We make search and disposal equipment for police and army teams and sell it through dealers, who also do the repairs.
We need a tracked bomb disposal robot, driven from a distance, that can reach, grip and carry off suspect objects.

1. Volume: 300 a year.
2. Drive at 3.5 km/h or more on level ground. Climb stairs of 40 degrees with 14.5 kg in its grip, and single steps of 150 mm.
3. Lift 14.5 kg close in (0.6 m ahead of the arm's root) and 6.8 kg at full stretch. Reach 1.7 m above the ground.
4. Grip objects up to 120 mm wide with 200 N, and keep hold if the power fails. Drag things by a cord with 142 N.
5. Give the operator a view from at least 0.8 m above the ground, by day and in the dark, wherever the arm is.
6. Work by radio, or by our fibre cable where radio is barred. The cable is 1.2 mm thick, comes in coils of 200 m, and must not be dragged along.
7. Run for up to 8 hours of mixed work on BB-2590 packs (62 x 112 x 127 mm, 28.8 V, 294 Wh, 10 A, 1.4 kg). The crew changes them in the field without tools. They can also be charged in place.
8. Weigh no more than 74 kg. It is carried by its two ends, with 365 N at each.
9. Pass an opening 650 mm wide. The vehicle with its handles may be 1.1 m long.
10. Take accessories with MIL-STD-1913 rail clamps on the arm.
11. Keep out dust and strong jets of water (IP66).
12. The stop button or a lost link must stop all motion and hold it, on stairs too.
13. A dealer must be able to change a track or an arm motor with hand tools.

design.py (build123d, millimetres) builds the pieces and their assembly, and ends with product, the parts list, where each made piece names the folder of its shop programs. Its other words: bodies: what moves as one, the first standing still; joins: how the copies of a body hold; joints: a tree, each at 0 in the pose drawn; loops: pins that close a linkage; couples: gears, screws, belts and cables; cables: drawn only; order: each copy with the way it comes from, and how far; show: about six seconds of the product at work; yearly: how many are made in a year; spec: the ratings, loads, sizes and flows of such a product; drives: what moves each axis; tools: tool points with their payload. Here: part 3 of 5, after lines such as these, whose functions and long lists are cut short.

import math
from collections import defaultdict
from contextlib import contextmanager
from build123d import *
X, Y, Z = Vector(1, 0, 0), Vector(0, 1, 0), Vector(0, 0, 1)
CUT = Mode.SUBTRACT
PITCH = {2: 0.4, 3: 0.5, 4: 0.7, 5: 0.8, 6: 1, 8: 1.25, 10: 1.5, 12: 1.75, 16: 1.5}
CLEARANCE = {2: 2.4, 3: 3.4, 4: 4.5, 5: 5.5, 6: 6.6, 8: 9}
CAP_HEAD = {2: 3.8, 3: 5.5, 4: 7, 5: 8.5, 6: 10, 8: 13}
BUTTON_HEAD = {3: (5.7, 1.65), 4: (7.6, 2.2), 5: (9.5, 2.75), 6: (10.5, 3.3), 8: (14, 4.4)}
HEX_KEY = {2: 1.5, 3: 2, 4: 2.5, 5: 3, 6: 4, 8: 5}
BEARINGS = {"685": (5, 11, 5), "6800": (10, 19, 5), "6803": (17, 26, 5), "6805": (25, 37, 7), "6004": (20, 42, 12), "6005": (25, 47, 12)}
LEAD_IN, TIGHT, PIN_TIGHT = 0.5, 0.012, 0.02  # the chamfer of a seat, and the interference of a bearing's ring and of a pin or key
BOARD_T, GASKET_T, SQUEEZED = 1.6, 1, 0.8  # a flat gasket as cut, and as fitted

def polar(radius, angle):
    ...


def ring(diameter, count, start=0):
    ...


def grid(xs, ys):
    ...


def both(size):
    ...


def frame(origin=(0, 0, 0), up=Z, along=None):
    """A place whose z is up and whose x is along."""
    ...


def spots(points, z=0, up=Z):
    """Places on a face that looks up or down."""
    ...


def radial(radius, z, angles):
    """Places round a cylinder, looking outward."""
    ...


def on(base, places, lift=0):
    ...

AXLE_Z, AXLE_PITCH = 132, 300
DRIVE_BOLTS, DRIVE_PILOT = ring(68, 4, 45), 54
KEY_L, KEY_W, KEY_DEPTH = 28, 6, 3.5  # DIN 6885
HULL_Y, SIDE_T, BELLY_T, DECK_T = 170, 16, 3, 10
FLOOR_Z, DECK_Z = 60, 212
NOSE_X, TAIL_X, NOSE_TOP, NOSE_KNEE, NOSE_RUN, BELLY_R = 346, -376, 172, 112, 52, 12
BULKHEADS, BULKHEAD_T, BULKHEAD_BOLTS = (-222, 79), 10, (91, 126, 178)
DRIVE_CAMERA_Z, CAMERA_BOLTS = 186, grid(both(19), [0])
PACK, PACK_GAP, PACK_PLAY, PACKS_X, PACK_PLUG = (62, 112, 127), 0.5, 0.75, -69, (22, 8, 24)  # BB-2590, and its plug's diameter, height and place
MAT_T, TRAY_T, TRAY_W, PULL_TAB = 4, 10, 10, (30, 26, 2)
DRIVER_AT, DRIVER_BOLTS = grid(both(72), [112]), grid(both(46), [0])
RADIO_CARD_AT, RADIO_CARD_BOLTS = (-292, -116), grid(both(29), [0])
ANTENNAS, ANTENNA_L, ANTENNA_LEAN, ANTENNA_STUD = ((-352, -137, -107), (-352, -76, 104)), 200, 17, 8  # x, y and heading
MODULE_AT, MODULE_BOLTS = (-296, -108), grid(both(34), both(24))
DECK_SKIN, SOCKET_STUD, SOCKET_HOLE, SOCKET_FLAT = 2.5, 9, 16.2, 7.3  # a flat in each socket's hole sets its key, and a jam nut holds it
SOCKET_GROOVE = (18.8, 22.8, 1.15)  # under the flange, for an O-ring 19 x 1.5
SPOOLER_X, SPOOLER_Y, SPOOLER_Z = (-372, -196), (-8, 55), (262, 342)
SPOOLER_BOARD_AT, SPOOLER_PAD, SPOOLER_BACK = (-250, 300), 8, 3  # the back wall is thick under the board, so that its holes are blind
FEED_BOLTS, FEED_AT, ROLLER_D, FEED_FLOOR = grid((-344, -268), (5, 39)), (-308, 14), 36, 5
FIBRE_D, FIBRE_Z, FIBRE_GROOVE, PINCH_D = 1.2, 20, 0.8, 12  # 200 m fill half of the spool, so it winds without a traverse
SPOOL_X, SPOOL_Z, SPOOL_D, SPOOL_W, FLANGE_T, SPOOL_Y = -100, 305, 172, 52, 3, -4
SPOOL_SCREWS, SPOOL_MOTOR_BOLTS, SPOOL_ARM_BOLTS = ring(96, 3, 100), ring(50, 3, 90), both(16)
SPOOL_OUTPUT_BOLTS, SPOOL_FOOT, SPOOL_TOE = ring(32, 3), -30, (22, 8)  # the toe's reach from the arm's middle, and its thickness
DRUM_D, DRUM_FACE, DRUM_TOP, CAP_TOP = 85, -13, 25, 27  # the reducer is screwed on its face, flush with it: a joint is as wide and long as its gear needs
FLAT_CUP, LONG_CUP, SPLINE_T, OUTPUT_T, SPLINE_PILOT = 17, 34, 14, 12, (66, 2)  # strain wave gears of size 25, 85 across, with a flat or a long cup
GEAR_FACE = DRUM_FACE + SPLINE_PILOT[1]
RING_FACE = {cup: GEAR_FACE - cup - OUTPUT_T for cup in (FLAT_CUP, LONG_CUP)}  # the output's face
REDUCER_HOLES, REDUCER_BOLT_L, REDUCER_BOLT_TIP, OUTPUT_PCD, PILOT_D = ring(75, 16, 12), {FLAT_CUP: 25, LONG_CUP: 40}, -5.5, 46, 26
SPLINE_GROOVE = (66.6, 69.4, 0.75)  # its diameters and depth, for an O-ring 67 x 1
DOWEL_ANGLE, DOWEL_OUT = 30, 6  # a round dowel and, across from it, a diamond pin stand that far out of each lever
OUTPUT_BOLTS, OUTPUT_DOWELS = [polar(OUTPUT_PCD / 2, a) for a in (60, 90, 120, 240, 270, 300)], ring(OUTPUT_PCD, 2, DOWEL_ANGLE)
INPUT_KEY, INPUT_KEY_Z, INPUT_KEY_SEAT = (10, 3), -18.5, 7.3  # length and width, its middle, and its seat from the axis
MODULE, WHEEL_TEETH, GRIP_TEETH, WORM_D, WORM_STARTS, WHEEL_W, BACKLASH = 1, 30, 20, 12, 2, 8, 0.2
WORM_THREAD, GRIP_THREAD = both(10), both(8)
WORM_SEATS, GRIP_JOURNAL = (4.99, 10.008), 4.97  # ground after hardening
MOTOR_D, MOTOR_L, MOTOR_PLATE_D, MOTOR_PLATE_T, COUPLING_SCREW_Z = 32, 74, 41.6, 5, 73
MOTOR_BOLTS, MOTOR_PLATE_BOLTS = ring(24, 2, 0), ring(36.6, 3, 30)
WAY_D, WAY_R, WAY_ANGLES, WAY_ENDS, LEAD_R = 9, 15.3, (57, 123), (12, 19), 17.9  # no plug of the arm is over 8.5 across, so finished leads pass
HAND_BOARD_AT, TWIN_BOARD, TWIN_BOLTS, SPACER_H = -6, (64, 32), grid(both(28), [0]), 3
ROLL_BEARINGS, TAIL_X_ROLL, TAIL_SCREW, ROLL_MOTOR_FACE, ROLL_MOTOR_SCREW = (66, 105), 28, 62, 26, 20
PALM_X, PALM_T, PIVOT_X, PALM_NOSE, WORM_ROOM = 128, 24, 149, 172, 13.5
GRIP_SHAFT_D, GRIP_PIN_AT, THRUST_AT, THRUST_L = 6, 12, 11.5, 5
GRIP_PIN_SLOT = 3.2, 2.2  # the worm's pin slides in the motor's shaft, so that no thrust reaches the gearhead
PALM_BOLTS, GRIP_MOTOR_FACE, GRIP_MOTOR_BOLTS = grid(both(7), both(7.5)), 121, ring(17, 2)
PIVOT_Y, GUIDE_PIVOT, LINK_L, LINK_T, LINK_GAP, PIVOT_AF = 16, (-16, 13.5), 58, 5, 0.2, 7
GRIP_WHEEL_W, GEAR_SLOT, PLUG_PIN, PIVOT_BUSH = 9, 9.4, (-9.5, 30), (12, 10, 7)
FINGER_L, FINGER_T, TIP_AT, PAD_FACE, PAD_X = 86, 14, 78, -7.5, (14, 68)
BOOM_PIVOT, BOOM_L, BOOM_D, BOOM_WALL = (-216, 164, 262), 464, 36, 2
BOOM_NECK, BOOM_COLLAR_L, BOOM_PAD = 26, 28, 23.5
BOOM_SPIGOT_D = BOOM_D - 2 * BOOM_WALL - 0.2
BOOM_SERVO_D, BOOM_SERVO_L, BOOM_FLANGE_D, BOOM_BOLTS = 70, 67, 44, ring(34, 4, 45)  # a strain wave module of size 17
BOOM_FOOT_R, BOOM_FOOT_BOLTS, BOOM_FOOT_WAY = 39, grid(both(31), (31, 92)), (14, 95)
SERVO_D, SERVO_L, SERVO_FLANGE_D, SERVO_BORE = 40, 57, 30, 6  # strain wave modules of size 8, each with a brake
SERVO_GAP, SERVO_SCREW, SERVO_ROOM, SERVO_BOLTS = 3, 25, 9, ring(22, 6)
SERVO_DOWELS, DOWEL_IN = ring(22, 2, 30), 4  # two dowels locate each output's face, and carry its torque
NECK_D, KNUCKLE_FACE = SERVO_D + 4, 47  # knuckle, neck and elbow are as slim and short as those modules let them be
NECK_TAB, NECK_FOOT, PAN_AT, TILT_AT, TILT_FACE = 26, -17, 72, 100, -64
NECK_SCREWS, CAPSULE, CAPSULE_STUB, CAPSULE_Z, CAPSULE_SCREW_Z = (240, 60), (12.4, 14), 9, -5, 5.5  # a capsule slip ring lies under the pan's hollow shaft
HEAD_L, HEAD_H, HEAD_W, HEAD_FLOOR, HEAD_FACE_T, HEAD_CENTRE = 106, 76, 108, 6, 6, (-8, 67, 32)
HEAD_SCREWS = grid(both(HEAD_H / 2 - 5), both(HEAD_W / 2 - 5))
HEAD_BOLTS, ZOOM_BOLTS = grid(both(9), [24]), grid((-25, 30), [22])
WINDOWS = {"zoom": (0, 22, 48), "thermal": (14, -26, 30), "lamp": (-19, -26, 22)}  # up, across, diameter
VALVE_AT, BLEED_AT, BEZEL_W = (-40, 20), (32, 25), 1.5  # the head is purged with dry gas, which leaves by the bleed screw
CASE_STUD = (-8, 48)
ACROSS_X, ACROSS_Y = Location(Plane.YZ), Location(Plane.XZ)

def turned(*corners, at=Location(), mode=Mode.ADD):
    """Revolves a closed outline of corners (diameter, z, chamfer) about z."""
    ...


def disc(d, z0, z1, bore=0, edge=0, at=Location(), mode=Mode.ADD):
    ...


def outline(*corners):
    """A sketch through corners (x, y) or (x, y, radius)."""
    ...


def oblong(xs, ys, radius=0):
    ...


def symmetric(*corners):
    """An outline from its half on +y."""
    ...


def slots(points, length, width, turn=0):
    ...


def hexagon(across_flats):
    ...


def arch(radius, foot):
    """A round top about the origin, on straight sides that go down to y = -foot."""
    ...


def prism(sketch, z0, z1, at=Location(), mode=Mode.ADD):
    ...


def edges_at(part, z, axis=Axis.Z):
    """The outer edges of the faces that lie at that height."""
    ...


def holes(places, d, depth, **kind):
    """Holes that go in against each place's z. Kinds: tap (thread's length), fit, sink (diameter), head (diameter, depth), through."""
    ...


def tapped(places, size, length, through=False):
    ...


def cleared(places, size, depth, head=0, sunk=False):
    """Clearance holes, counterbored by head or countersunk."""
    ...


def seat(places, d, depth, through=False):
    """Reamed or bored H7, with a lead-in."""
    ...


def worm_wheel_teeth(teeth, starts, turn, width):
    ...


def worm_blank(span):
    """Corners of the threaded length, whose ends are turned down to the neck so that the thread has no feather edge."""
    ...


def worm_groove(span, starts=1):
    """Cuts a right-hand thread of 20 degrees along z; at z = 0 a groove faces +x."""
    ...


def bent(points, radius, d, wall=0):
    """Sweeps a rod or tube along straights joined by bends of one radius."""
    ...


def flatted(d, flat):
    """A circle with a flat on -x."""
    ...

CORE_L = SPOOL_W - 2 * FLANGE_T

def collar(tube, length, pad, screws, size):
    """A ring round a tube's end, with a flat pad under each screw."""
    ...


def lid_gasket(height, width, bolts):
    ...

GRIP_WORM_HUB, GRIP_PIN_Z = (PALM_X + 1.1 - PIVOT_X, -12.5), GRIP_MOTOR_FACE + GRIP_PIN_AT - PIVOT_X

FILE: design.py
def make_grip_worm():
    """Locks itself. It floats on the motor's shaft: gripping drives it against the needle bearing, and opening against the washer"""
    back, front = GRIP_WORM_HUB
    with BuildPart() as worm:
        turned((0, back), (12, back, 0.5), (12, front), (9, front), *worm_blank(GRIP_THREAD), (9, THRUST_AT - 0.1), (GRIP_JOURNAL, THRUST_AT - 0.1),
               (GRIP_JOURNAL, THRUST_AT + THRUST_L + 6, 0.5), (0, THRUST_AT + THRUST_L + 6))
        worm_groove(GRIP_THREAD)
        seat([frame((0, 0, back), -Z)], GRIP_SHAFT_D + 0.1, 9)
        holes(radial(6, GRIP_PIN_Z, [0]), 2, 12, through=True)
    return worm.part


GRIP_WHEEL_TURN = 90 / GRIP_TEETH  # a quarter of a tooth, so that one piece meshes on both sides of the worm


def make_grip_wheel():
    """Throated: at a grip of 250 N its flanks bear 920 MPa and its teeth 100 MPa in shear, which aluminium bronze does for a short time"""
    with BuildPart() as wheel:
        worm_wheel_teeth(GRIP_TEETH, 1, GRIP_WHEEL_TURN, GRIP_WHEEL_W)
        prism(hexagon(PIVOT_AF + 0.1), -WHEEL_W, WHEEL_W, mode=CUT)
    return wheel.part


LINK_Z = PALM_T / 2 + LINK_GAP


def make_pivot_shaft():
    end = LINK_Z + LINK_T
    with BuildPart() as shaft:
        prism(hexagon(PIVOT_AF), -end, end)
        tapped([Pos(0, 0, end), frame((0, 0, -end), -Z)], 4, 8.5)
    return shaft.part


def make_drive_link():
    with BuildPart() as link:
        prism(outline((-6.5, -6.5, 6.3), (LINK_L + 5, -5, 4.8), (LINK_L + 5, 5, 4.8), (-6.5, 6.5, 6.3)), 0, LINK_T)
        disc(PIVOT_BUSH[1] - 0.04, GRIP_WHEEL_W / 2 - LINK_Z, 0)
        prism(hexagon(PIVOT_AF + 0.05), -LINK_Z, LINK_T, mode=CUT)
        holes([Pos(LINK_L, 0, LINK_T)], 4 - PIN_TIGHT, LINK_T, fit=True, through=True)
    return link.part


def make_guide_link():
    with BuildPart() as link:
        prism(slots([(LINK_L / 2, 0)], LINK_L + 8, 8), 0, LINK_T)
        holes(spots(grid((0, LINK_L), [0]), LINK_T), 4 - PIN_TIGHT, LINK_T, fit=True, through=True)
    return link.part


def make_finger():
    """x points ahead, y outward; the driving link's pin is at the origin."""
    x, y = GUIDE_PIVOT
    with BuildPart() as finger:
        prism(outline((x - 6, y - 2, 4), (-2, -6.5, 4), (6, -6.5), (10, -2, 4), (TIP_AT - 9.5, -2), (TIP_AT - 9.5, 2, 2.1), (FINGER_L, 2), (FINGER_L, 11, 3), (x + 6, y + 6, 8), (x - 6, y + 6, 4)),
              -PALM_T / 2, PALM_T / 2)
        for s in both(1):
            prism(oblong((8, FINGER_L), both(30)), s * FINGER_T / 2, s * PALM_T, mode=CUT)
        holes(spots([(0, 0), GUIDE_PIVOT], PALM_T / 2), 4.05, PALM_T, fit=True, through=True)
        tapped([frame((TIP_AT, 2, 0), -Y)], 4, 10, through=True)
    return finger.part


def make_finger_pad():
    ribs = [p for k in range(6) for x in [PAD_X[0] + (PAD_X[1] - PAD_X[0]) * k / 6] for p in ((x, PAD_FACE + 2.5), (x + 2.5, PAD_FACE), (x + 7.8, PAD_FACE))]
    with BuildPart() as pad:
        prism(outline((PAD_X[0], -2), *ribs, (PAD_X[1], PAD_FACE + 2.5), (PAD_X[1], -2)), -6, 6)
    return pad.part


def make_finger_tip():
    with BuildPart() as tip:
        turned((4.5, 0), (14, 0, 0.5), (14, 2 - PAD_FACE, 1.5), (8, 2 - PAD_FACE), (8, 4), (4.5, 4))
    return tip.part


# ---------------------------------------------------------------- camera boom: z is each tilt's axis, toward -y

BOOM_SCREWS, BOOM_COLLAR_AT = (0, 180), BOOM_NECK + BOOM_COLLAR_L / 2
BOOM_OUTPUT = BOOM_D / 2
BOOM_FOOT_Z = (BOOM_OUTPUT + SERVO_GAP, BOOM_OUTPUT + SERVO_GAP + BOOM_SERVO_L + 15)


def boom_spigot(axis, start):
    end = BOOM_NECK + BOOM_COLLAR_L - 2
    turned((0, start), (BOOM_D - 0.4, start), (BOOM_D - 0.4, BOOM_NECK), (BOOM_SPIGOT_D, BOOM_NECK), (BOOM_SPIGOT_D, end, 1), (0, end), at=axis)
    tapped(on(axis, radial(BOOM_SPIGOT_D / 2, BOOM_COLLAR_AT, BOOM_SCREWS)), 4, 6.6)
    return axis * Pos(0, 0, end)


def servo_seat(face, d, length, room):
    """A blind bore for an actuator's case, with room for its cable behind."""
    seat([face], d, length)
    holes([face * Pos(0, 0, -length)], d - 4, room, flat=True)


def dowel_places(output, lift=0):
    """On the face of the piece that lies on that output, looking out of the piece."""
    return on(output, spots(SERVO_DOWELS, lift, -Z))


def dowel_holes(output):
    holes(dowel_places(output), 3 - PIN_TIGHT, DOWEL_IN + 0.8, fit=True)


def make_boom_foot():
    (face, back), foot = BOOM_FOOT_Z, BOOM_PIVOT[2] - DECK_Z
    with BuildPart() as piece:
        prism(arch(BOOM_FOOT_R, foot), face, back)
        servo_seat(frame((0, 0, face), -Z), BOOM_SERVO_D, BOOM_SERVO_L, 12)
        cleared(radial(BOOM_FOOT_R, BOOM_OUTPUT + SERVO_SCREW, (0, 180)), 5, 4.3)
        tapped([frame((x, -foot, z), -Y) for x, z in BOOM_FOOT_BOLTS], 5, 12)
        holes([frame((BOOM_FOOT_WAY[0], -foot, BOOM_FOOT_WAY[1]), -Y)], WAY_D, 23.5, through=True)
    return piece.part


def make_boom_lever():
    with BuildPart() as lever:
        prism(Rot(0, 0, 90) * arch(23, 23), -BOOM_OUTPUT, BOOM_OUTPUT)
        end = boom_spigot(frame(up=X, along=Y), 23)
        holes([end], 12, BOOM_NECK + BOOM_COLLAR_L)
        holes([Pos(0, 0, BOOM_OUTPUT)], 16, BOOM_OUTPUT + 7, flat=True)
        cleared(spots(BOOM_BOLTS, -BOOM_OUTPUT, -Z), 4, BOOM_D, head=18)
    return lever.part


def make_boom_tube():
    with BuildPart() as tube:
        disc(BOOM_D, BOOM_NECK, BOOM_L - BOOM_NECK, BOOM_D - 2 * BOOM_WALL)
        for z in (BOOM_COLLAR_AT, BOOM_L - BOOM_COLLAR_AT):
            cleared(radial(BOOM_D / 2, z, BOOM_SCREWS), 4, BOOM_WALL + 0.5)
    return tube.part


def make_boom_collar():
    with BuildPart() as piece:
        collar(BOOM_D, BOOM_COLLAR_L, BOOM_PAD, BOOM_SCREWS, 4)
    return piece.part

KNUCKLE_WAY = frame(up=-X, along=Y) * Pos(0, 10.5, BOOM_NECK + BOOM_COLLAR_L - 2)


def make_boom_knuckle():
    half = NECK_D / 2
    with BuildPart() as knuckle:
        prism(outline((-half, -half), (half, -half, 9), (half, half, 9), (-half, half)), -half, KNUCKLE_FACE)
        boom_spigot(frame(up=-X, along=Y), half)
        servo_seat(Pos(0, 0, KNUCKLE_FACE), SERVO_D, SERVO_L, SERVO_ROOM)
        holes([KNUCKLE_WAY], 8, BOOM_NECK + BOOM_COLLAR_L - 8)
        cleared(radial(half, KNUCKLE_FACE + SERVO_GAP - SERVO_SCREW, (90, 270)), 3, 2.2)
    return knuckle.part


NECK_SEAT, NECK_BOLTS, NECK_GRIP = frame((NECK_TAB, 0, 0), -X, Y), SERVO_BOLTS[::3], 39  # the screws pass through solid metal, on both sides of the cable way


def make_neck():
    """z is the pan's axis, and the tab on +x lies on the tilt's output. Its cable way opens only toward the two actuators."""
    r, top, half = NECK_D / 2, PAN_AT - SERVO_GAP, SERVO_FLANGE_D / 2
    floor = top - SERVO_L - SERVO_ROOM
    with BuildPart() as neck:
        disc(NECK_D, NECK_FOOT, top)
        prism(symmetric(polar(r, 70), (NECK_TAB, half, 1)), NECK_FOOT, half)
        seat([Pos(0, 0, top)], SERVO_D, SERVO_L)
        holes([Pos(0, 0, top - SERVO_L)], 20, SERVO_ROOM, flat=True)
        holes([Pos(0, 0, floor)], CAPSULE[0] + 0.1, floor - CAPSULE_Z, flat=True)
        holes([frame((NECK_TAB, 0, 0), X)], 8, NECK_TAB - 4, through=True)
        dowel_holes(NECK_SEAT)
        cleared(on(NECK_SEAT, spots(NECK_BOLTS, NECK_TAB + r)), 3, NECK_TAB + r, head=NECK_TAB + r - NECK_GRIP)
        cleared(radial(r, PAN_AT - SERVO_SCREW, NECK_SCREWS), 3, 2.2)
        tapped(radial(r, CAPSULE_SCREW_Z, NECK_SCREWS[:1]), 3, r - 9.8, through=True)
    return neck.part


ELBOW_SEAT, ELBOW_BOLTS, BRACKET_SEAT, BRACKET_BOLTS = frame((0, PAN_AT - TILT_AT, 0), Y), SERVO_BOLTS[4:], frame(up=-Z), SERVO_BOLTS[:4]


def make_head_elbow():
    """The origin is on the tilt's axis, above the middle of the neck; y runs up the neck."""
    r, foot, face = NECK_D / 2, TILT_AT - PAN_AT, TILT_FACE + SERVO_GAP
    with BuildPart() as elbow:
        disc(NECK_D, face, -r)
        prism(arch(r, r), -r, 0)
        with BuildSketch() as side:
            add(arch(r, r))
            split(bisect_by=Plane.YZ)
        revolve(side.sketch, Axis.Y, -180)
        disc(NECK_D - 0.4, r, foot, at=ACROSS_Y)
        servo_seat(frame((0, 0, face), -Z), SERVO_D, SERVO_L, SERVO_ROOM)
        holes([frame((0, -foot, 0), -Y)], 7, foot - r + 4.5, through=True)
        cleared(on(ELBOW_SEAT, spots(ELBOW_BOLTS, foot + r)), 3, foot + r, head=foot + r - NECK_GRIP)
        cleared(radial(r, TILT_FACE + SERVO_SCREW, (0, 180)), 3, 2.2)
        dowel_holes(ELBOW_SEAT)
    return elbow.part


HEAD_UNDER = HEAD_CENTRE[1] - HEAD_H / 2
BRACKET_WAY = -6.5


def make_head_bracket():
    """z = 0 lies on the tilt's output, and the flange reaches back over the elbow."""
    with BuildPart() as bracket:
        prism(Rot(0, 0, 180) * arch(16, HEAD_UNDER), -14, 0)
        prism(oblong(both(16), (HEAD_UNDER - 5, HEAD_UNDER)), 0, 34)
        holes([Location()], 8, 11, flat=True)
        holes([frame((0, HEAD_UNDER, BRACKET_WAY), Y)], 7, HEAD_UNDER)
        cleared(on(BRACKET_SEAT, spots(BRACKET_BOLTS, 14)), 3, 14, head=4)
        dowel_holes(BRACKET_SEAT)
        cleared([frame((x, HEAD_UNDER - 5, z), -Y) for x, z in HEAD_BOLTS], 4, 5, sunk=True)
    return bracket.part


def head_section():
    up, across = HEAD_H / 2, HEAD_W / 2
    floor = HEAD_FLOOR - up
    side = [(floor, across - 9.5, 1.5), (9.5 - up, across - 9.5, 1.5), (9.5 - up, across - 3, 2), (up - 9.5, across - 3, 2), (up - 9.5, across - 9.5, 3), (up - 3, across - 9.5, 2)]
    with BuildSketch() as section:
        add(oblong(both(up), both(across), 3))
        add(symmetric(*side), mode=CUT)
    return section.sketch


def make_head_case():
    under = lambda points: [frame((x, -HEAD_H / 2, z), -Y) for x, z in points]
    from_bracket = lambda points: under([(x - HEAD_CENTRE[0], z - HEAD_CENTRE[2]) for x, z in points])
    with BuildPart() as case:
        prism(head_section(), -HEAD_L / 2, HEAD_L / 2, ACROSS_X)
        tapped([frame((s * HEAD_L / 2, y, z), X * s) for y, z in HEAD_SCREWS for s in both(1)], 3, 7)
        tapped(from_bracket(HEAD_BOLTS), 4, HEAD_FLOOR, through=True)
        holes(from_bracket([(0, BRACKET_WAY)]), 8, HEAD_FLOOR, through=True)
        cleared(under(ZOOM_BOLTS), 3, HEAD_FLOOR)
        cleared(spots([VALVE_AT], HEAD_W / 2), 6, 3)
        tapped(spots([BLEED_AT], HEAD_W / 2), 4, 3, through=True)
        tapped(under([CASE_STUD]), 3, 6.8)
    return case.part


def make_head_gasket():
    with BuildPart() as gasket:
        lid_gasket(HEAD_H, HEAD_W, HEAD_SCREWS)
    return gasket.part


def make_head_face():
    with BuildPart() as face:
        prism(oblong(both(HEAD_H / 2), both(HEAD_W / 2), 3), 0, HEAD_FACE_T + 3)
        prism(oblong(both(HEAD_H / 2 - 1.5), both(HEAD_W / 2 - 1.5), 3.5), HEAD_FACE_T, HEAD_FACE_T + 3, mode=CUT)
        disc(WINDOWS["zoom"][2] + 0.2 + 2 * BEZEL_W, HEAD_FACE_T, HEAD_FACE_T + 3, WINDOWS["zoom"][2] + 0.2, at=Pos(*WINDOWS["zoom"][:2]))
        cleared(spots(HEAD_SCREWS, HEAD_FACE_T), 3, HEAD_FACE_T)
        for y, z, d in WINDOWS.values():
            holes([Pos(y, z, HEAD_FACE_T)], d + 0.2, 3, flat=True)
            holes([Pos(y, z, HEAD_FACE_T - 3)], d - 4, HEAD_FACE_T - 3, through=True)
    return face.part


def make_head_back():
    with BuildPart() as back:
        prism(oblong(both(HEAD_H / 2), both(HEAD_W / 2), 3), 0, 4)
        with BuildSketch(Plane.XY.offset(4)):
            with GridLocations(0, 10.5, 1, 9):
                Rectangle(HEAD_H, 3.5)
        extrude(amount=6)
        cleared(spots(HEAD_SCREWS, 4), 3, 4)
    return back.part


# ---------------------------------------------------------------- bought parts, to their outside sizes

def make_screw(kind, size, length):
    """ISO 4762 cap, ISO 7380 button, ISO 10642 countersunk, ISO 4026 set and ISO 4017 hexagon screws."""
    tip = [(0, -length), (size, -length, 0.6 * PITCH[size])]
    key, top = HEX_KEY[size], 0
    with BuildPart() as screw:
        if kind == "Cap":
            key, top = HEX_KEY[size] * 1.25, size
            turned(*tip, (size, 0), (CAP_HEAD[size], 0), (CAP_HEAD[size], top, size / 10), (0, top))
        elif kind == "Button":
            head, top = BUTTON_HEAD[size]
            turned(*tip, (size, 0), (head, 0), (head, 0.15 * top), (0.88 * head, 0.5 * top), (0.58 * head, top), (0, top))
        elif kind == "Countersunk":
            turned(*tip, (size, -0.62 * size), (2.24 * size, 0), (0, 0))
        else:
            key = size / 2
            turned(*tip, (size, 0), (0, 0))
        if kind == "Hexagon":
            prism(hexagon(10), 0, 4)
        else:
            prism(hexagon(key), top - 0.42 * size, top, mode=CUT)
    return screw.part


def make_nut(locking):
    with BuildPart() as nut:
        prism(hexagon(10), 0, 5.2)
        if locking:
            turned((0, 5.2), (9.4, 5.2), (8, 7), (0, 7))
        holes([Pos(0, 0, 7)], 6, 7)
    return nut.part


def make_sleeve(outside, bore, length, edge=0):
    """A washer, spacer, seal, window, pin or ring that stands on z = 0."""
    with BuildPart() as sleeve:
        disc(outside, 0, length, bore, edge)
    return sleeve.part


def make_collared_bush(outside, bore, length, collar):
    """An eyelet, grommet or plug whose collar stands on z = 0."""
    with BuildPart() as bush:
        turned((bore, -length), (outside, -length, 0.4), (outside, 0), (collar, 0), (collar, 1.2, 0.4), (bore, 1.2))
    return bush.part


def make_fibre_eyelet():
    """Its slit lies askew, so that a taut fibre stays in."""
    with BuildPart() as eyelet:
        add(make_collared_bush(7.95, 4, 9, 11))
        prism(outline((-1.9, -9), (-0.5, -9), (1.9, 1.2), (0.5, 1.2)), 0, 6, ACROSS_X, CUT)
    return eyelet.part


def make_bearing_ring(code, outer):
    bore, outside, width = BEARINGS[code]
    split = bore + 0.32 * (outside - bore)
    return make_sleeve(outside, split + 0.4, width, 0.3) if outer else make_sleeve(split, bore, width, 0.3)


def make_o_ring(bore, cord):
    with BuildPart() as o_ring:
        Torus((bore + cord) / 2, cord / 2)
    return o_ring.part


def make_key(length, width):
    with BuildPart() as key:
        prism(slots([(0, 0)], length - 0.1, width, 90), 0, width)
    return key.part


def make_diamond_pin():
    """Its g6 head bears on two lands, 1 wide, that face along y; along x it has 0.07 of room each way in its hole"""
    with BuildPart() as pin:
        turned((0, 0), (4.99, 0, 0.5), (4.99, DOWEL_OUT), (5, DOWEL_OUT), (5, 12, 0.5), (0, 12))
        with BuildSketch():
            Circle(3)
            add(outline((1.9, 0), (0, 3.3), (-1.9, 0), (0, -3.3)), mode=CUT)
        extrude(amount=DOWEL_OUT, mode=CUT)
    return pin.part


def make_pinch_stud():
    top = FIBRE_Z - FEED_FLOOR + 5.1
    with BuildPart() as stud:
        turned((0, -FEED_FLOOR), (4, -FEED_FLOOR, 0.4), (4, top), (7, top), (7, top + 2, 0.5), (0, top + 2))
        prism(hexagon(7), 0, top - 10.2)
    return stud.part


def thread(d, start, end, male=False):
    return {"male": male, "d": d, "pitch": PITCH[d], "from": list(start), "to": list(end)}


def threads_at(places, size, depth):
    return [thread(size, p.position, (p * Pos(0, 0, -depth)).position) for p in places]


def make_track_gearbox():
    """z = 0 is the hull's outer side."""
    with BuildPart() as gearbox:
        turned((0, -86), (80, -86, 1), (80, -SIDE_T, 1), (DRIVE_PILOT - 0.04, -SIDE_T), (DRIVE_PILOT - 0.04, -13, 0.5), (40, -13), (40, -80), (0, -80))
        holes(spots(DRIVE_BOLTS, -SIDE_T), 6, 13)
    return gearbox.part


def make_track_output():
    with BuildPart() as carrier:
        turned((0, -79.9), (39.9, -79.9), (39.9, -13.5), (18, -13.5, 0.5), (18, -48), (0, -48))
        prism(oblong((0, 11.8), both(KEY_W / 2)), -48, -13.5, mode=CUT)
    return carrier.part


def make_case(xs, ys, height, bolts, size, ear=3):
    """A box of electronics that is screwed down through its flange."""
    with BuildPart() as case:
        prism(oblong(both(xs / 2), both(ys / 2), 3), 0, ear)
        prism(oblong(both(bolts[-1][0] - 1.3 * size), both(ys / 2), 2), ear, height)
        cleared(spots(bolts, ear), size, ear)
    return case.part


def make_battery_pack():
    with BuildPart() as pack:
        prism(oblong(both(PACK[0] / 2), both(PACK[1] / 2), 4), 0, PACK[2])
        disc(PACK_PLUG[0], PACK[2], PACK[2] + PACK_PLUG[1], at=Pos(0, PACK_PLUG[2]))
    return pack.part


def make_pull_tab():
    with BuildPart() as tab:
        prism(oblong(both(PULL_TAB[0] / 2), both(PULL_TAB[1] / 2), 4), 0, PULL_TAB[2])
    return tab.part


def make_driving_camera():
    with BuildPart() as camera:
        prism(oblong(both(24), both(13), 3), -20, 0)
        turned((0, 0), (21.9, 0), (21.9, 15, 0.5), (16, 15), (14, 13), (0, 13))
        holes(spots(CAMERA_BOLTS), 3, 8)
    return camera.part


def make_radio():
    with BuildPart() as radio:
        prism(oblong(both(34), both(20), 2), -16, 0)
        holes(spots(RADIO_CARD_BOLTS), 3, 6)
    return radio.part


def make_payload_module():
    with BuildPart() as module:
        prism(oblong(both(42), both(34), 6), 0, 10)
        chamfer(edges_at(module, 10), 2)
        prism(slots(grid((-18, -6, 6, 18), [0]), 50, 6, 90), 10, 13)
        cleared(spots(MODULE_BOLTS, 10), 3, 10, head=3)
    return module.part


def make_antenna():
    with BuildPart() as antenna:
        turned((0, -ANTENNA_STUD), (8, -ANTENNA_STUD), (8, 0), (16, 0), (16, 10, 2), (0, 10))
        turned((0, 0), (13, 0), (13, 34), (11.5, 40), (11.5, ANTENNA_L + 24, 2), (0, ANTENNA_L + 24), at=Pos(0, 0, 6) * Rot(0, ANTENNA_LEAN, 0))
    return antenna.part


def make_panel_part(*corners, below=DECK_T):
    """A socket, switch or post with an M16 x 1.5 thread that points to -z."""
    with BuildPart() as part:
        turned((0, -below), (16, -below), (16, 0), *corners)
    return part.part


def make_socket():
    inner, outer, depth = SOCKET_GROOVE
    with BuildPart() as socket:
        turned((0, 0), (26, 0), (26, 4), (18, 4), (18, 14), (0, 14))
        disc(outer, 0, depth, inner, mode=CUT)
        prism(flatted(16, SOCKET_FLAT - 0.1), -SOCKET_STUD, 0)
    return socket.part


def make_thumb_screw():
    """DIN 464 M5 x 10"""
    with BuildPart() as screw:
        turned((0, -10), (5, -10, 0.5), (5, 0), (10, 0), (10, 7.5), (20, 7.5, 0.4), (20, 11.5, 0.4), (0, 11.5))
    return screw.part


def make_socket_nut():
    with BuildPart() as nut:
        prism(hexagon(20), 0, 4)
        holes([Pos(0, 0, 4)], 16, 4)
    return nut.part


def make_socket_cap():
    with BuildPart() as cap:
        turned((18, 5), (24, 5, 1), (24, 17, 1), (0, 17), (0, 14), (18, 14))
    return cap.part


def make_plug(elbow):
    with BuildPart() as plug:
        turned((18, 5), (26, 5, 1), (26, 24, 1), (20, 24), (20, 34), (15, 42), (0, 42), (0, 14), (18, 14))
        if elbow:
            bent([(0, 0, 40), (0, 0, 60), (30, 0, 66)], 16, 13)
    return plug.part


def make_gps_antenna():
    with BuildPart() as antenna:
        turned((0, -DECK_T), (16, -DECK_T), (16, 0), (24, 0), (24, 6), (20, 6), (20, 46), (0, 46))
        prism(slots([(4, 0)], 64, 36), 46, 57)
        fillet(edges_at(antenna, 57), 4)
    return antenna.part


def make_circular_spline():
    (inner, outer, depth), (spigot, length), back = SPLINE_GROOVE, SPLINE_PILOT, DRUM_FACE - SPLINE_T
    with BuildPart() as spline:
        turned((63, back), (DRUM_D, back, 0.5), (DRUM_D, DRUM_FACE, 0.5), (spigot - 0.02, DRUM_FACE), (spigot - 0.02, DRUM_FACE + length - 0.2, 0.3), (63, DRUM_FACE + length - 0.2))
        disc(outer, DRUM_FACE - depth, DRUM_FACE, inner, mode=CUT)
        cleared(spots(REDUCER_HOLES, DRUM_FACE), 4, SPLINE_T)
    return spline.part


def make_flexspline(cup):
    base, rim = GEAR_FACE - cup, GEAR_FACE - 0.5
    with BuildPart() as flexspline:
        turned((27, base), (44, base), (44, base + 0.6), (61, base + 0.6), (62.6, base + 1.4), (62.6, rim), (61.2, rim), (61.2, base + 2), (27, base + 2))
    return flexspline.part


def make_wave_generator(cup):
    end, top = GEAR_FACE - cup, GEAR_FACE - 1.5
    with BuildPart() as generator:
        turned((17, end), (20, end), (20, end + 0.8), (24, end + 0.8), (24, top - 7), (61.1, top - 7), (61.1, top), (17, top))
        prism(oblong((0, INPUT_KEY_SEAT + INPUT_KEY[1] + 0.2), both(INPUT_KEY[1] / 2 + 0.01)), end, top, mode=CUT)
    return generator.part


def make_roller_outer_ring(cup):
    """It houses the cup, and is the outer ring of the output's bearing."""
    face, top, base = RING_FACE[cup] + 2, DRUM_FACE - SPLINE_T, GEAR_FACE - cup
    with BuildPart() as outer:
        turned((58, face), (DRUM_D, face, 0.5), (DRUM_D, top, 0.5), (64, top), (64, base), (58, base))
        holes(spots(REDUCER_HOLES, face, -Z), CLEARANCE[4], top - face, head=(7.5, REDUCER_BOLT_TIP - REDUCER_BOLT_L[cup] - face))
    return outer.part


def make_roller_inner_ring():
    """z = 0 is the output's face; the bore is H7."""
    with BuildPart() as inner:
        turned((PILOT_D + 0.02, 0, 0.5), (54, 0), (54, 5), (57.9, 5), (57.9, OUTPUT_T), (PILOT_D + 0.02, OUTPUT_T))
        holes(spots(OUTPUT_BOLTS, 0, -Z), 5, 10)
        holes(spots(OUTPUT_DOWELS + ring(OUTPUT_PCD, 2, -DOWEL_ANGLE), 0, -Z), 5.02, 8)
    return inner.part


def make_motor_stator():
    with BuildPart() as stator:
        turned((5.1, 0), (MOTOR_D, 0, 0.5), (MOTOR_D, MOTOR_L, 0.5), (5.1, MOTOR_L), (5.1, MOTOR_L - 8), (14, MOTOR_L - 8), (14, 8), (5.1, 8))
        holes(spots(MOTOR_BOLTS, 0, -Z), 3, 6.5)
    return stator.part


def shaft_flat(d, z0, z1):
    prism(oblong((d / 2 - 0.5, d), both(d)), z0, z1, mode=CUT)


def make_motor_rotor():
    with BuildPart() as rotor:
        turned((0, -22), (4.99, -22, 0.3), (4.99, 8.1), (13.2, 8.1), (13.2, MOTOR_L - 8.1), (4.99, MOTOR_L - 8.1), (4.99, MOTOR_L + 30), (0, MOTOR_L + 30))
        shaft_flat(5, -22, -8)
    return rotor.part


def make_gearmotor_case(d, length, shaft, mounts, size, depth):
    """Its face is at z = 0, and the shaft points to +z."""
    with BuildPart() as case:
        turned((0, -length), (d, -length, 0.5), (d, 0, 0.5), (shaft + 0.1, 0), (shaft + 0.1, -6), (shaft + 4.1, -6), (shaft + 4.1, -10), (0, -10))
        holes(mounts, size, depth)
    return case.part


def make_gearmotor_shaft(d, length, keyed=False, pinned=False):
    with BuildPart() as shaft:
        turned((0, -9.9), (d + 4, -9.9), (d + 4, -6.1), (d - 0.01, -6.1), (d - 0.01, length, 0.3), (0, length))
        if keyed:
            prism(oblong((0, d / 2 + 1.2), both(1.49)), 3, length - 1)
        elif pinned:
            prism(slots([(0, GRIP_PIN_AT)], *GRIP_PIN_SLOT, 90), *both(d / 2), ACROSS_X, CUT)
        else:
            shaft_flat(d, 6, length)
    return shaft.part


def make_servo_case(d, length, output, size):
    """A hollow actuator whose output's face is at z = 0."""
    with BuildPart() as case:
        turned((10, -SERVO_GAP - length), (d - 0.02, -SERVO_GAP - length, 0.3), (d - 0.02, -SERVO_GAP, 0.3), (output + 0.1, -SERVO_GAP), (output + 0.1, -9.6), (10, -9.6))
        holes(radial(d / 2, -SERVO_SCREW, (0, 180)), size, size + 1.8)
    return case.part


def make_servo_output(length, output, bolts, size, dowels=(), bore=SERVO_BORE):
    with BuildPart() as flange:
        turned((bore, 0), (output, 0, 0.3), (output, -9.5), (9.9, -9.5), (9.9, -SERVO_GAP - length + 0.5), (bore, -SERVO_GAP - length + 0.5))
        holes(spots(bolts), size, 8.5)
        if dowels:
            holes(spots(dowels), 3.02, DOWEL_IN + 0.8)
    return flange.part


def make_spool_motor():
    with BuildPart() as motor:
        turned((6, 0), (64, 0, 1), (64, -45, 1), (44.1, -45), (44.1, -36), (6, -36))
        holes(spots(SPOOL_MOTOR_BOLTS), 4, 10)
    return motor.part


def make_spool_output():
    with BuildPart() as output:
        disc(44, -CORE_L - 5, -36.1, 6)
        holes(spots(SPOOL_OUTPUT_BOLTS, -CORE_L - 5, -Z), 4, 9)
    return output.part


def make_pod_camera():
    with BuildPart() as camera:
        turned((0, -36), (18.9, -36), (18.9, 0), (14, 0), (11, -2), (0, -2))
    return camera.part


def make_zoom_camera():
    floor = HEAD_FLOOR - HEAD_H / 2
    with BuildPart() as camera:
        prism(Pos(0, WINDOWS["zoom"][1]) * oblong((floor, 26), both(22), 2), -40, 36, ACROSS_X)
        turned((0, 36), (42, 36), (42, HEAD_L / 2), (34, HEAD_L / 2), (24, 46), (0, 46), at=ACROSS_X * Pos(*WINDOWS["zoom"][:2]))
        holes([frame((x, floor, z), -Y) for x, z in ZOOM_BOLTS], 3, 6)
    return camera.part


def make_head_insert(window, length):
    """The thermal core or the lamp, whose nose sits behind its window."""
    d = WINDOWS[window][2]
    with BuildPart() as insert:
        turned((0, -length), (d, -length, 1), (d, 0), (d - 4.1, 0), (d - 4.1, 2.5), (d - 9, 2.5), (d - 13, 0), (0, 0))
    return insert.part


def make_purge_valve():
    with BuildPart() as valve:
        turned((0, -9), (6, -9), (6, 0), (12, 0), (12, 4, 1), (7, 4), (7, 7, 1), (0, 7))
    return valve.part


# ---------------------------------------------------------------- what each piece is

GREY, LIGHT_GREY, BLACK, ANODISED = "#5f5e5b paint", "#7d7c78 paint", "#1d1d1f paint", "#1d1d1f anodised"
ALUMINIUM, STRONG, SHEET, STAINLESS, RUBBER = "aluminium 6061-T6", "aluminium 7075-T6", "aluminium 5052-H32", "stainless steel 303", "rubber NR"
MADE = {
    (RUBBER, "#39393c rubber"): ("Track", "Tyre", "Drive tyre"),
    ("rubber EPDM", "black rubber"): ("Deck gasket", "Spooler gasket", "Battery mat", "Electronics gasket", "Radio gasket", "Hand gasket", "Head gasket"),
    ("rubber NBR", "black rubber"): ("Finger pad",),
    ("foam", "black rubber"): ("Battery pad", "Battery gasket"),
    ("PA6-GF30", "#1a1a1b plastic"): ("Wheel half",),
    ("acetal (POM)", "#1a1a1b plastic"): ("Spool core",),
    ("acetal (POM)", "#c0281e plastic"): ("Finger tip", "Feed roller"),
    (SHEET, "#48484a paint"): ("Belly", "Electronics plate"),
    (SHEET, "#403d3a paint"): ("Hub cap",),
    (SHEET, GREY): ("Spooler cover", "Channel cover"),
    (SHEET, ANODISED): ("Side skirt", "Spool flange", "Spool drive flange"),
    (SHEET, "aluminium"): ("Battery tray", "Battery guide", "Hatch frame", "Yaw clamp ring"),
    ("aluminium 6061-T4", "#47474b paint"): ("Front bar", "Rear handle", "Cord hook"),
    ("aluminium A356", GREY): ("Joint drum",),
    (ALUMINIUM, ANODISED): ("Hull side", "Front wall", "Rear wall", "Sprocket", "Idler hub", "Axle carrier", "Tension block", "Axle housing", "Bar bracket", "Radio housing",
                         "Arm cradle", "Feed frame", "Arm collar", "Boom collar", "Tall rail", "Side rail", "Hand rail", "Head face", "Head bracket", "Boom foot"),
    (ALUMINIUM, GREY): ("Deck", "Battery hatch", "Spooler case", "Drum cap", "Upper tube", "Forearm tube", "Stow pad", "Wrist plate", "Hand back", "Hand nose", "Camera pod", "Boom lever",
                        "Boom tube", "Boom knuckle", "Neck", "Head elbow", "Head back"),
    (ALUMINIUM, "#403d3a paint"): ("Spool arm",),
    (ALUMINIUM, LIGHT_GREY): ("Base floor", "Base housing", "Hand housing", "Head case"),
    (ALUMINIUM, "aluminium"): ("Bulkhead", "Motor plate", "Cable tube", "Long cable tube", "Roll barrel", "Gear lid", "Yaw saddle", "Bearing spacer"),
    (STRONG, GREY): ("Turret", "Elbow lever", "Palm", "Guide link", "Finger"),
    (STRONG, LIGHT_GREY): ("Yaw hub",),
    (STRONG, ANODISED): ("Drive hub",),
    (STRONG, "aluminium"): ("Spindle tail",),
    (STAINLESS, "stainless steel"): ("Idler axle", "Hub washer", "Stow pin", "Roll spindle", "Drive link"),
    ("stainless steel 420", "stainless steel"): ("Grip worm",),
    ("stainless steel 304", "stainless steel"): ("Feed latch", "Tow lug"),
    ("stainless spring steel 301", "stainless steel"): ("Guide insert",),
    ("brass C360", "nickel"): ("Splice bar",),
    ("alloy steel 42CrMo4", "blackened steel"): ("Drive axle", "Worm", "Input shaft", "Long input shaft", "Pivot shaft"),
    ("PA12", "#5f5e5b plastic"): ("Palm plug",),
    ("FR4", "green plastic"): ("Joint board", "Twin driver board", "Power board"),
}
pieces = {name: {"folder": name.lower().replace(" ", "_"), "material": material, "finish": finish} for (material, finish), names in MADE.items() for name in names}


def buy(name, sold_as, grams=None, finish=None, material=None, **more):
    given = {"grams": grams, "finish": finish, "material": material}
    pieces[name] = {"bought": sold_as, **{k: v for k, v in given.items() if v}, **more}


DARK, STEEL = "#1c1c1e plastic", "steel"
TRACK_DRIVE = "brushless motor 80 mm, 28 V 500 W, 1.36 Nm at 3500 rpm, with planetary gearbox 35:1, hollow keyed output, spring-applied brake, encoder"
# By ratio: the cup, and the mean and the repeated peak torque that the catalogue allows its size 25, N m
REDUCERS = {50: (FLAT_CUP, 38, 69), 120: (FLAT_CUP, 75, 117), 100: (LONG_CUP, 140, 204), 160: (LONG_CUP, 140, 229)}
ARM_MOTOR = "brushless motor 32 mm, 28 V 110 W, 162 mNm, 36 mNm/A, with spring-applied brake and encoder"
ARM_MOTOR_TORQUES, ARM_MOTOR_RPM = (0.162, 0.324), 6250  # lasting at 4.5 A, and at the driver's 9 A
GEARING_EFFICIENCY = 0.75 * 0.7, 0.5 * 0.7  # worm and reducer: running (friction 0.05) for the rating, starting from rest (0.15) for the peak
ROLL_MOTOR = "geared DC motor 37 mm, 24 V 30 W, 250:1, with spring-applied brake and encoder"
GRIP_MOTOR = "geared DC motor 22 mm, 24 V 20 W, 104:1, 3.8 Nm peak, sealed cross-slotted shaft 6 mm, with encoder"
FEED_MOTOR = "geared DC motor 22 mm, 24 V 20 W, 14:1, sealed shaft 4 mm, with encoder"
SERVO = "sealed hollow strain wave actuator of size 8, 40 x 60, 24 to 48 V 30 W, 100:1, 3.3 Nm, with brake, encoder and CAN driver"
BOOM_SERVO = "sealed hollow strain wave actuator of size 17, 70 x 70, 24 to 48 V 100 W, 100:1, 25 Nm, with brake, encoder and CAN driver"
CAPSULE_RING = "capsule slip ring 12.4 x 14, 6 ways, 2 A"
SPOOL_DRIVE = "sealed hollow geared DC hub motor 64 mm, 24 V 20 W, 12:1, with spring-applied brake, encoder and fibre rotary joint"
YAW_RING = "sealed crossed-roller bearing 100x116x8, 13.9 kN static"  # 750 N m of tilt, against the shoulder's peak of 229
PINCH_ROLLER = "rubber pinch roller 12 x 10 on ball bearings, with stud M4"
SLIP_RING = "through-bore slip ring 17 x 37, 6 ways, 2 A"
CONNECTOR = "sealed circular connector M16 for a D-hole, with jam nut, keyed, 2 ways of 16 A and 6 of 3 A"
CHARGE_CONNECTOR = "sealed circular charging socket M16 for a D-hole, with jam nut and cap, 12 shrouded ways of 3 A"
SPOOL_CONNECTOR = "sealed hybrid connector M16 for a D-hole, with jam nut, one fibre and 10 ways of 2 A"  # motor 2, brake 2, encoder 4, and two spare
ROLL_MOTOR_MOUNTS = radial(18.5, ROLL_MOTOR_SCREW - ROLL_MOTOR_FACE, (90, 270))
PANEL_THREAD = [thread(16, (0, 0, 0), (0, 0, -7), male=True)]

buy("Track gearbox", TRACK_DRIVE, 1300, STEEL, threads=threads_at(spots(DRIVE_BOLTS, -SIDE_T), 6, 13))
buy("Track output", TRACK_DRIVE, 400, STEEL)
buy("Track motor", TRACK_DRIVE, 950, BLACK)
buy("Track brake", TRACK_DRIVE, 400, STEEL)  # sold with the motor; its coil takes 0.7 A
buy("Track encoder", TRACK_DRIVE, 30, DARK)
buy("Track driver", "brushless servo driver 20 to 50 V, 20 A, 45 A peak, with safe torque off, a separately fed brake output that drops with the torque, and CAN", 180, "#2d4a86 paint")
buy("Key", "parallel key DIN 6885 6x6x28", 7, STEEL, "steel C45")
buy("Input key", "parallel key DIN 6885 3x3x10", 0.7, STEEL, "steel C45")
buy("Circlip", "circlip DIN 471 25x1.2", 2, "blackened steel", "spring steel", flexible=True)
buy("Axle seal", "lip seal 32x47x7", 12, "black rubber", "rubber NBR")
buy("Track cord", "endless sleeve of rubberised aramid fabric 60 x 1.2, wound in two bonded turns, 630 N/mm", 150, "#c9a53a plastic", "aramid fabric", flexible=True)
buy("Splice washer", "wide washer ISO 7093 M4", 0.8, "stainless steel", "stainless steel 304")
buy("Battery pack", "lithium-ion pack BB-2590, 28.8 V 294 Wh 10 A, with protection, thermistor and plug", 1400, "#4b5238 plastic")
buy("Pull tab", "self-adhesive pull loop of webbing 30 wide, folded flat", 2, "#c0281e plastic", "fabric")
buy("Thumb screw", "knurled thumb screw DIN 464 M5x10", 14, "stainless steel", "stainless steel 303", threads=[thread(5, (0, 0, 0), (0, 0, -10), male=True)])
buy("Brake resistor", "aluminium-housed braking resistor 1.8 ohm, 100 W, 500 W for 10 s, 1 kW for 3 s", 90, "aluminium")
buy("Computer", "rugged computer with inertial sensor, Ethernet switch, fibre converter and CAN, 12 V 20 W", 650, "aluminium")
buy("Contactor", "contactor 48 V 100 A, coil 12 V", 180, DARK)
buy("Driving camera", "sealed camera module with lamp, 12 V 2 W", 45, DARK, threads=threads_at(spots(CAMERA_BOLTS), 3, 8))
buy("Radio", "mesh radio module, two antennas, 12 V 8 W", 90, "aluminium", threads=threads_at(spots(RADIO_CARD_BOLTS), 3, 6))
buy("Payload module", "sealed payload interface module, 12 V 2 W", 120, BLACK)
buy("Antenna", "whip antenna 2.4 GHz, 50 ohm, swivel base M8", 45, "#232324 plastic", threads=[thread(8, (0, 0, 0), (0, 0, -ANTENNA_STUD), male=True)])
buy("Breather", "membrane breather M16", 6, DARK, threads=PANEL_THREAD)
buy("GPS antenna", "GPS antenna on a post M16", 90, "#4a4a4d plastic", threads=PANEL_THREAD)
buy("Main switch", "sealed rotary switch 16 mm, 48 V 10 A", 40, DARK, threads=PANEL_THREAD)
buy("Stop button", "sealed emergency stop button 16 mm, 2 NC, 48 V 3 A", 35, "#c0281e plastic", threads=PANEL_THREAD)
for socket, sold in (("Socket", CONNECTOR), ("Charge socket", CHARGE_CONNECTOR), ("Spool socket", SPOOL_CONNECTOR)):
    buy(socket, sold, 18, "#55503f paint", threads=[thread(16, (0, 0, -1), (0, 0, -SOCKET_STUD), male=True)])
buy("Socket nut", "jam nut M16 x 1.5, 20 across flats", 4, "brass", threads=[thread(16, (0, 0, 4), (0, 0, 0))])
buy("Socket cap", CHARGE_CONNECTOR, 6, DARK)
buy("Spool plug", SPOOL_CONNECTOR, 30, "#35332f plastic")
buy("Elbow plug", CONNECTOR, 45, "#35332f plastic")
buy("Straight plug", CONNECTOR, 35, "#55524c plastic")
for ratio, (cup, *_) in REDUCERS.items():
    kind, (flexing, generating, outer) = ("flat", (45, 130, 200)) if cup == FLAT_CUP else ("long high-torque", (75, 145, 530))
    reducer = f"strain wave reducer size 25, {ratio}:1, {kind} cup, hollow, 85 across, with crossed-roller bearing and lip seal"
    buy(f"Circular spline i{ratio}", reducer, 255, GREY, "steel C45")
    buy(f"Flexspline i{ratio}", reducer, flexing, STEEL)
    buy(f"Wave generator i{ratio}", reducer, generating, STEEL)
    buy(f"Roller outer ring i{ratio}", reducer, outer, GREY, "bearing steel 100Cr6")
    buy(f"Roller inner ring i{ratio}", reducer, 165, STEEL, threads=threads_at(spots(OUTPUT_BOLTS, 0, -Z), 5, 10))
    buy(f"Output seal i{ratio}", reducer, 2, "black rubber", "rubber NBR")
buy("Motor stator", ARM_MOTOR, 245, BLACK, threads=threads_at(spots(MOTOR_BOLTS, 0, -Z), 3, 6.5))
buy("Motor rotor", ARM_MOTOR, 75, STEEL)
buy("Motor brake", ARM_MOTOR, 60, STEEL)
buy("Motor encoder", ARM_MOTOR, 15, DARK)
buy("Worm wheel", "throated worm wheel, module 1, 30 teeth, for two starts, bore 16", 40, "bronze", "phosphor bronze")
buy("Grip wheel", "throated worm wheel of aluminium bronze, module 1, 20 teeth, for one start, hexagon bore 7", 20, "bronze", "aluminium bronze")
buy("Tube seal", "lip seal 12x16x3", 0.5, "black rubber", "rubber NBR")
buy("Encoder magnet", "ring magnet 12x25x3 of neodymium N42, magnetised across", 8.5, STEEL)
buy("Yaw bearing outer", YAW_RING, 80, STEEL)
buy("Yaw bearing inner", YAW_RING, 70, STEEL)
buy("Spiral ring", "spiral retaining ring for a shaft of 100, 1.2 thick", 11, "stainless steel", "stainless spring steel 301", flexible=True)
buy("Snap ring", "snap ring DIN 9925 for a shaft of 10, 1 thick, without lugs", 0.3, "blackened steel", "spring steel", flexible=True)
buy("O-ring", "ORING 71x1.5")
buy("Spline O-ring", "ORING 67x1")
buy("Tube O-ring", "ORING 42x1.5")
buy("Socket O-ring", "ORING 19x1.5")
buy("Roll motor", ROLL_MOTOR, 380, STEEL, threads=threads_at(ROLL_MOTOR_MOUNTS, 3, 6.5))
buy("Roll motor shaft", ROLL_MOTOR, 20, STEEL)
buy("Grip motor", GRIP_MOTOR, 120, STEEL, threads=threads_at(spots(GRIP_MOTOR_BOLTS), 2, 5))
buy("Grip motor shaft", GRIP_MOTOR, 6, STEEL)
buy("Feed motor", FEED_MOTOR, 105, STEEL, threads=threads_at(spots(GRIP_MOTOR_BOLTS), 2, 5))
buy("Feed motor shaft", FEED_MOTOR, 3, STEEL)
buy("Pinch stud", PINCH_ROLLER, 4, "stainless steel", threads=[thread(4, (0, 0, 0), (0, 0, -FEED_FLOOR), male=True)])
buy("Pinch roller", PINCH_ROLLER, 2, "black rubber", "rubber NBR")
buy("Slip ring stator", SLIP_RING, 25, DARK)
buy("Slip ring rotor", SLIP_RING, 10, "brass")
buy("Roll seal", "lip seal 29x38x4", 5, "black rubber", "rubber NBR")
buy("Worm bush", "plain bush 5x8x6", 1.5, "bronze", "sintered bronze")
buy("Needle bearing", "needle thrust bearing 5x15x2, 9 kN static, between hardened washers of 2 and 1", 5, STEEL, "bearing steel 100Cr6")
buy("Thrust washer", "bronze thrust washer 6.2x14x1", 1, "bronze", "phosphor bronze")
buy("Spring pin", "spring pin ISO 8752 2x12", 0.2, "blackened steel", "spring steel")
buy("Plug pin", "spring pin ISO 8752 2x24", 0.4, "stainless steel", "stainless spring steel 301")
buy("Pivot bush", "plain bush 10x12x7", 1.8, "bronze", "sintered bronze")
buy("Home switch", "Hall switch in a sleeve 4 x 4, 3.3 V, with lead", 0.2, DARK)
buy("Home magnet", "disc magnet 3x2", 0.1, STEEL)
buy("Pod camera", "sealed bullet camera 19 mm with lamp, two ports of single-pair Ethernet with power, 12 V 1.5 W", 25, DARK)
buy("Servo", SERVO, 220, BLACK, threads=threads_at(radial(SERVO_D / 2, -SERVO_SCREW, (0, 180)), 3, 4.8))
buy("Servo output", SERVO, 60, STEEL, threads=threads_at(spots(SERVO_BOLTS), 3, 8.5))
buy("Capsule stator", CAPSULE_RING, 5, DARK)
buy("Capsule rotor", CAPSULE_RING, 1, DARK)
buy("Boom servo", BOOM_SERVO, 720, BLACK, threads=threads_at(radial(BOOM_SERVO_D / 2, -SERVO_SCREW, (0, 180)), 5, 6.8))
buy("Boom servo output", BOOM_SERVO, 130, STEEL, threads=threads_at(spots(BOOM_BOLTS), 4, 8.5))
buy("Spool motor", SPOOL_DRIVE, 380, BLACK, threads=threads_at(spots(SPOOL_MOTOR_BOLTS), 4, 10))
buy("Spool output", SPOOL_DRIVE, 70, STEEL, threads=threads_at(spots(SPOOL_OUTPUT_BOLTS, -CORE_L - 5, -Z), 4, 9))
buy("Fibre", "coil of tactical fibre cable, 200 m x 1.2 mm, with plugs", 310, "#f2cf2c plastic")
buy("Zoom camera", "zoom block camera 30x, visible and near infrared, 12 V 8 W, with Ethernet board and ports for a thermal core and a lamp", 290, DARK,
    threads=threads_at([frame((x, HEAD_FLOOR - HEAD_H / 2, z), -Y) for x, z in ZOOM_BOLTS], 3, 6))
buy("Thermal camera", "long-wave infrared camera core 640 x 512, 5 V 1 W", 45, DARK)
buy("Lamp", "LED lamp module, white and infrared, 12 V 3 W", 20, "aluminium")
buy("Zoom window", "glass window 48 x 3", 14, "clear", "glass")
buy("Thermal window", "germanium window 30 x 3", 11, "#25282b plastic", "glass")
buy("Lamp window", "glass window 22 x 3", 3, "clear", "glass")
buy("Purge valve", "purge valve M6 with O-ring", 6, "stainless steel", threads=[thread(6, (0, 0, 0), (0, 0, -9), male=True)])
buy("Spacer", "nylon spacer 3.2x6x3", 0.1, "white plastic", "PA6")
buy("Standoff", "nylon spacer 3.2x6x15", 0.4, "white plastic", "PA6")
buy("Washer M4", "ISO7089 M4")
buy("Washer M6", "ISO7089 M6")
buy("Nut M6", "ISO4032 M6")
buy("Lock nut M6", "ISO7040 M6")
buy("Dowel 8x16", "ISO2338 8x16")
buy("Dowel 5x12", "ISO2338 5x12")
buy("Diamond pin 5x12", "hardened diamond locating pin 5 x 12, with a round shank to press in", 1.5, STEEL, "steel C45")
buy("Dowel 4x12", "ISO2338 4x12")
buy("Dowel 3x8", "ISO2338 3x8")
buy("Bar band", "stainless band clamp 22 x 9", 4, "stainless steel", "stainless steel 304", flexible=True)
buy("Fibre eyelet", "slit ceramic thread eyelet 4x8x9", 1.5, "white plastic", "alumina")
buy("Grommet", "rubber grommet 3x8x6", 0.3, "black rubber", "rubber EPDM")
buy("Deck grommet", "rubber grommet 9x12x10", 1, "black rubber", "rubber EPDM")
buy("Tube plug", "rubber plug for tube 22 x 2", 3, "black rubber", "rubber EPDM")
buy("Link pin", "ISO2338 4x35")

for code in BEARINGS:  # sealed, and of clearance C3, since some are pressed on both rings
    buy(f"Bearing {code} outer", f"BEARING {code}", finish="blackened steel")
    buy(f"Bearing {code} inner", f"BEARING {code}")


# ---------------------------------------------------------------- where each copy goes, in the order of assembly

places, bodies, order = defaultdict(list), defaultdict(list), [[]]
joins, joints, couples, loops, drives = [], [], [], [], []
STANDARDS = {"Cap": "ISO4762", "Button": "ISO7380", "Countersunk": "ISO10642", "Set": "ISO4026", "Hexagon": "ISO4017"}


def xyz(vector):
    return [round(v, 4) + 0 for v in vector]


def toward(place, way=Z):
    """A direction of that place, in the robot's frame."""
    return (place * Pos(way)).position - place.position


def limb(origin, pitch=0):
    """A link's frame: x along it, y its upper side, z toward the robot's right."""
    x, z = polar(1, pitch)
    return frame(origin, -Y, (x, 0, z))


def new_copy(piece, place, body):
    places[piece].append(place)
    bodies[body].append(f"{piece}-{len(places[piece])}")
    return bodies[body][-1]


def step(names, way, travel, **how):
    order[-1].append({"put": names, **({} if "in_place" in how or "path" in how else {"from": xyz(way), "travel": travel}), **how})


def put(piece, place, body, way=Z, travel=150, **how):
    """One copy, which comes from its own direction way."""
    name = new_copy(piece, place, body)
    step([name], toward(place, way), travel, **how)
    return name


def put_all(piece, where, body, way=Z, travel=100):
    """Several copies; those that come the same way go in one step."""
    names, ways = [new_copy(piece, place, body) for place in where], defaultdict(list)
    for name, place in zip(names, where):
        ways[tuple(xyz(toward(place, way)))].append(name)
    for direction, some in ways.items():
        step(some, direction, travel)
    return names


def unit(parts, way, travel=150, **how):
    """The parts (piece, place, body) of one bought unit; way is in the first one's frame."""
    names = [new_copy(*part) for part in parts]
    step(names, toward(parts[0][1], way), travel, **how)
    return names


def screws(kind, size, length, where, body, clear=25):
    """Cap and countersunk screws are of class 10.9 with zinc flake, the others stainless."""
    # A patch locks each thread, and seals the tapped holes that go through the deck, sides, hatch frame and electronics plate; it isn't listed as a join
    name = f"{kind} screw M{size}x{length}"
    buy(name, f"{STANDARDS[kind]} M{size}x{length}", finish="zinc steel" if kind in ("Cap", "Countersunk") else "stainless steel")
    return put_all(name, where, body, travel=length + clear)


def bearing(code, place, outer_body, inner_body, way, travel=120):
    return unit([(f"Bearing {code} outer", place, outer_body), (f"Bearing {code} inner", place, inner_body)], way, travel)


def join(a, b, how="press"):
    joins.append([a, b, how])


def bed(piece, *others):
    """A screwed seam that is bedded in an adhesive sealant. Flanges that part for service get a liquid gasket, which isn't drawn"""
    for other in others:
        join(piece, other, "glue")


def line_hole(host, mouths, d, length, body, travel=30):
    """A soft sleeve in each hole keeps its leads from chafing."""
    name = f"Cable bush {d}x{length}"
    buy(name, f"silicone cable bush {d} x {length}", round(0.002 * d * length, 1), "black rubber", "silicone")
    for bush in put_all(name, [mouth * Pos(0, 0, -length) for mouth in mouths], body, travel=travel):
        join(bush, host)


@contextmanager
def group(name, way, travel, **how):
    """What is built on the bench, and then put in as one."""
    order.append([])
    yield
    steps = order.pop()
    order[-1].append({"group": name, "steps": steps})
    step([f"@{name}"], way, travel, **how)


def hinge(name, fixed, moving, place, travel=None, **more):
    joints.append({"name": name, "type": "hinge", "on": fixed, "moves": moving, "at": xyz(place.position), "axis": xyz(toward(place)), **({"range": list(travel)} if travel else {}), **more})


def drive(joint, by, rated, peak, speed, brake=True):
    drives.append({"joint": joint, "by": list(by), "rated": rated, "peak": peak, "speed": speed, "brake": brake})


def board_on_spacers(piece, face, bolts, body, spacer="Spacer", height=SPACER_H):
    put_all(spacer, on(face, spots(bolts)), body, travel=30)
    name = put(piece, face * Pos(0, 0, height), body, travel=60)
    screws("Cap", 3, height + 5, on(face, spots(bolts, height + BOARD_T)), body)
    return name


HULL, SIDES = "hull", {"right": -1, "left": 1}
bodies[HULL] = []
DECK = Pos(0, 0, DECK_Z)
ENDS = Pos(NOSE_X, 0, 0), Pos(TAIL_X, 0, 0) * Rot(0, 0, 180)
SPOOLER, SPOOL = ACROSS_Y, limb((SPOOL_X, 0, SPOOL_Z))
FEED, SPOOLER_BOARD = SPOOLER * Pos(0, SPOOLER_Z[1]), SPOOLER * Pos(*SPOOLER_BOARD_AT, SPOOLER_PAD - SPOOLER_Y[1])


def on_side(x, side, turn=0):
    """On the hull's side at an axle, looking outward."""
    along = polar(1, turn)
    return frame((x, side * HULL_Y, AXLE_Z), Y * side, (along[0], 0, along[1]))


def fit_cases(piece, bulkhead, side):
    for driver in DRIVER_AT:
        face = bulkhead * frame(Vector(driver) + side * BULKHEAD_T / 2, side)
        put(piece, face, HULL)
        screws("Cap", 4, 12, on(face, spots(DRIVER_BOLTS, 3)), HULL)
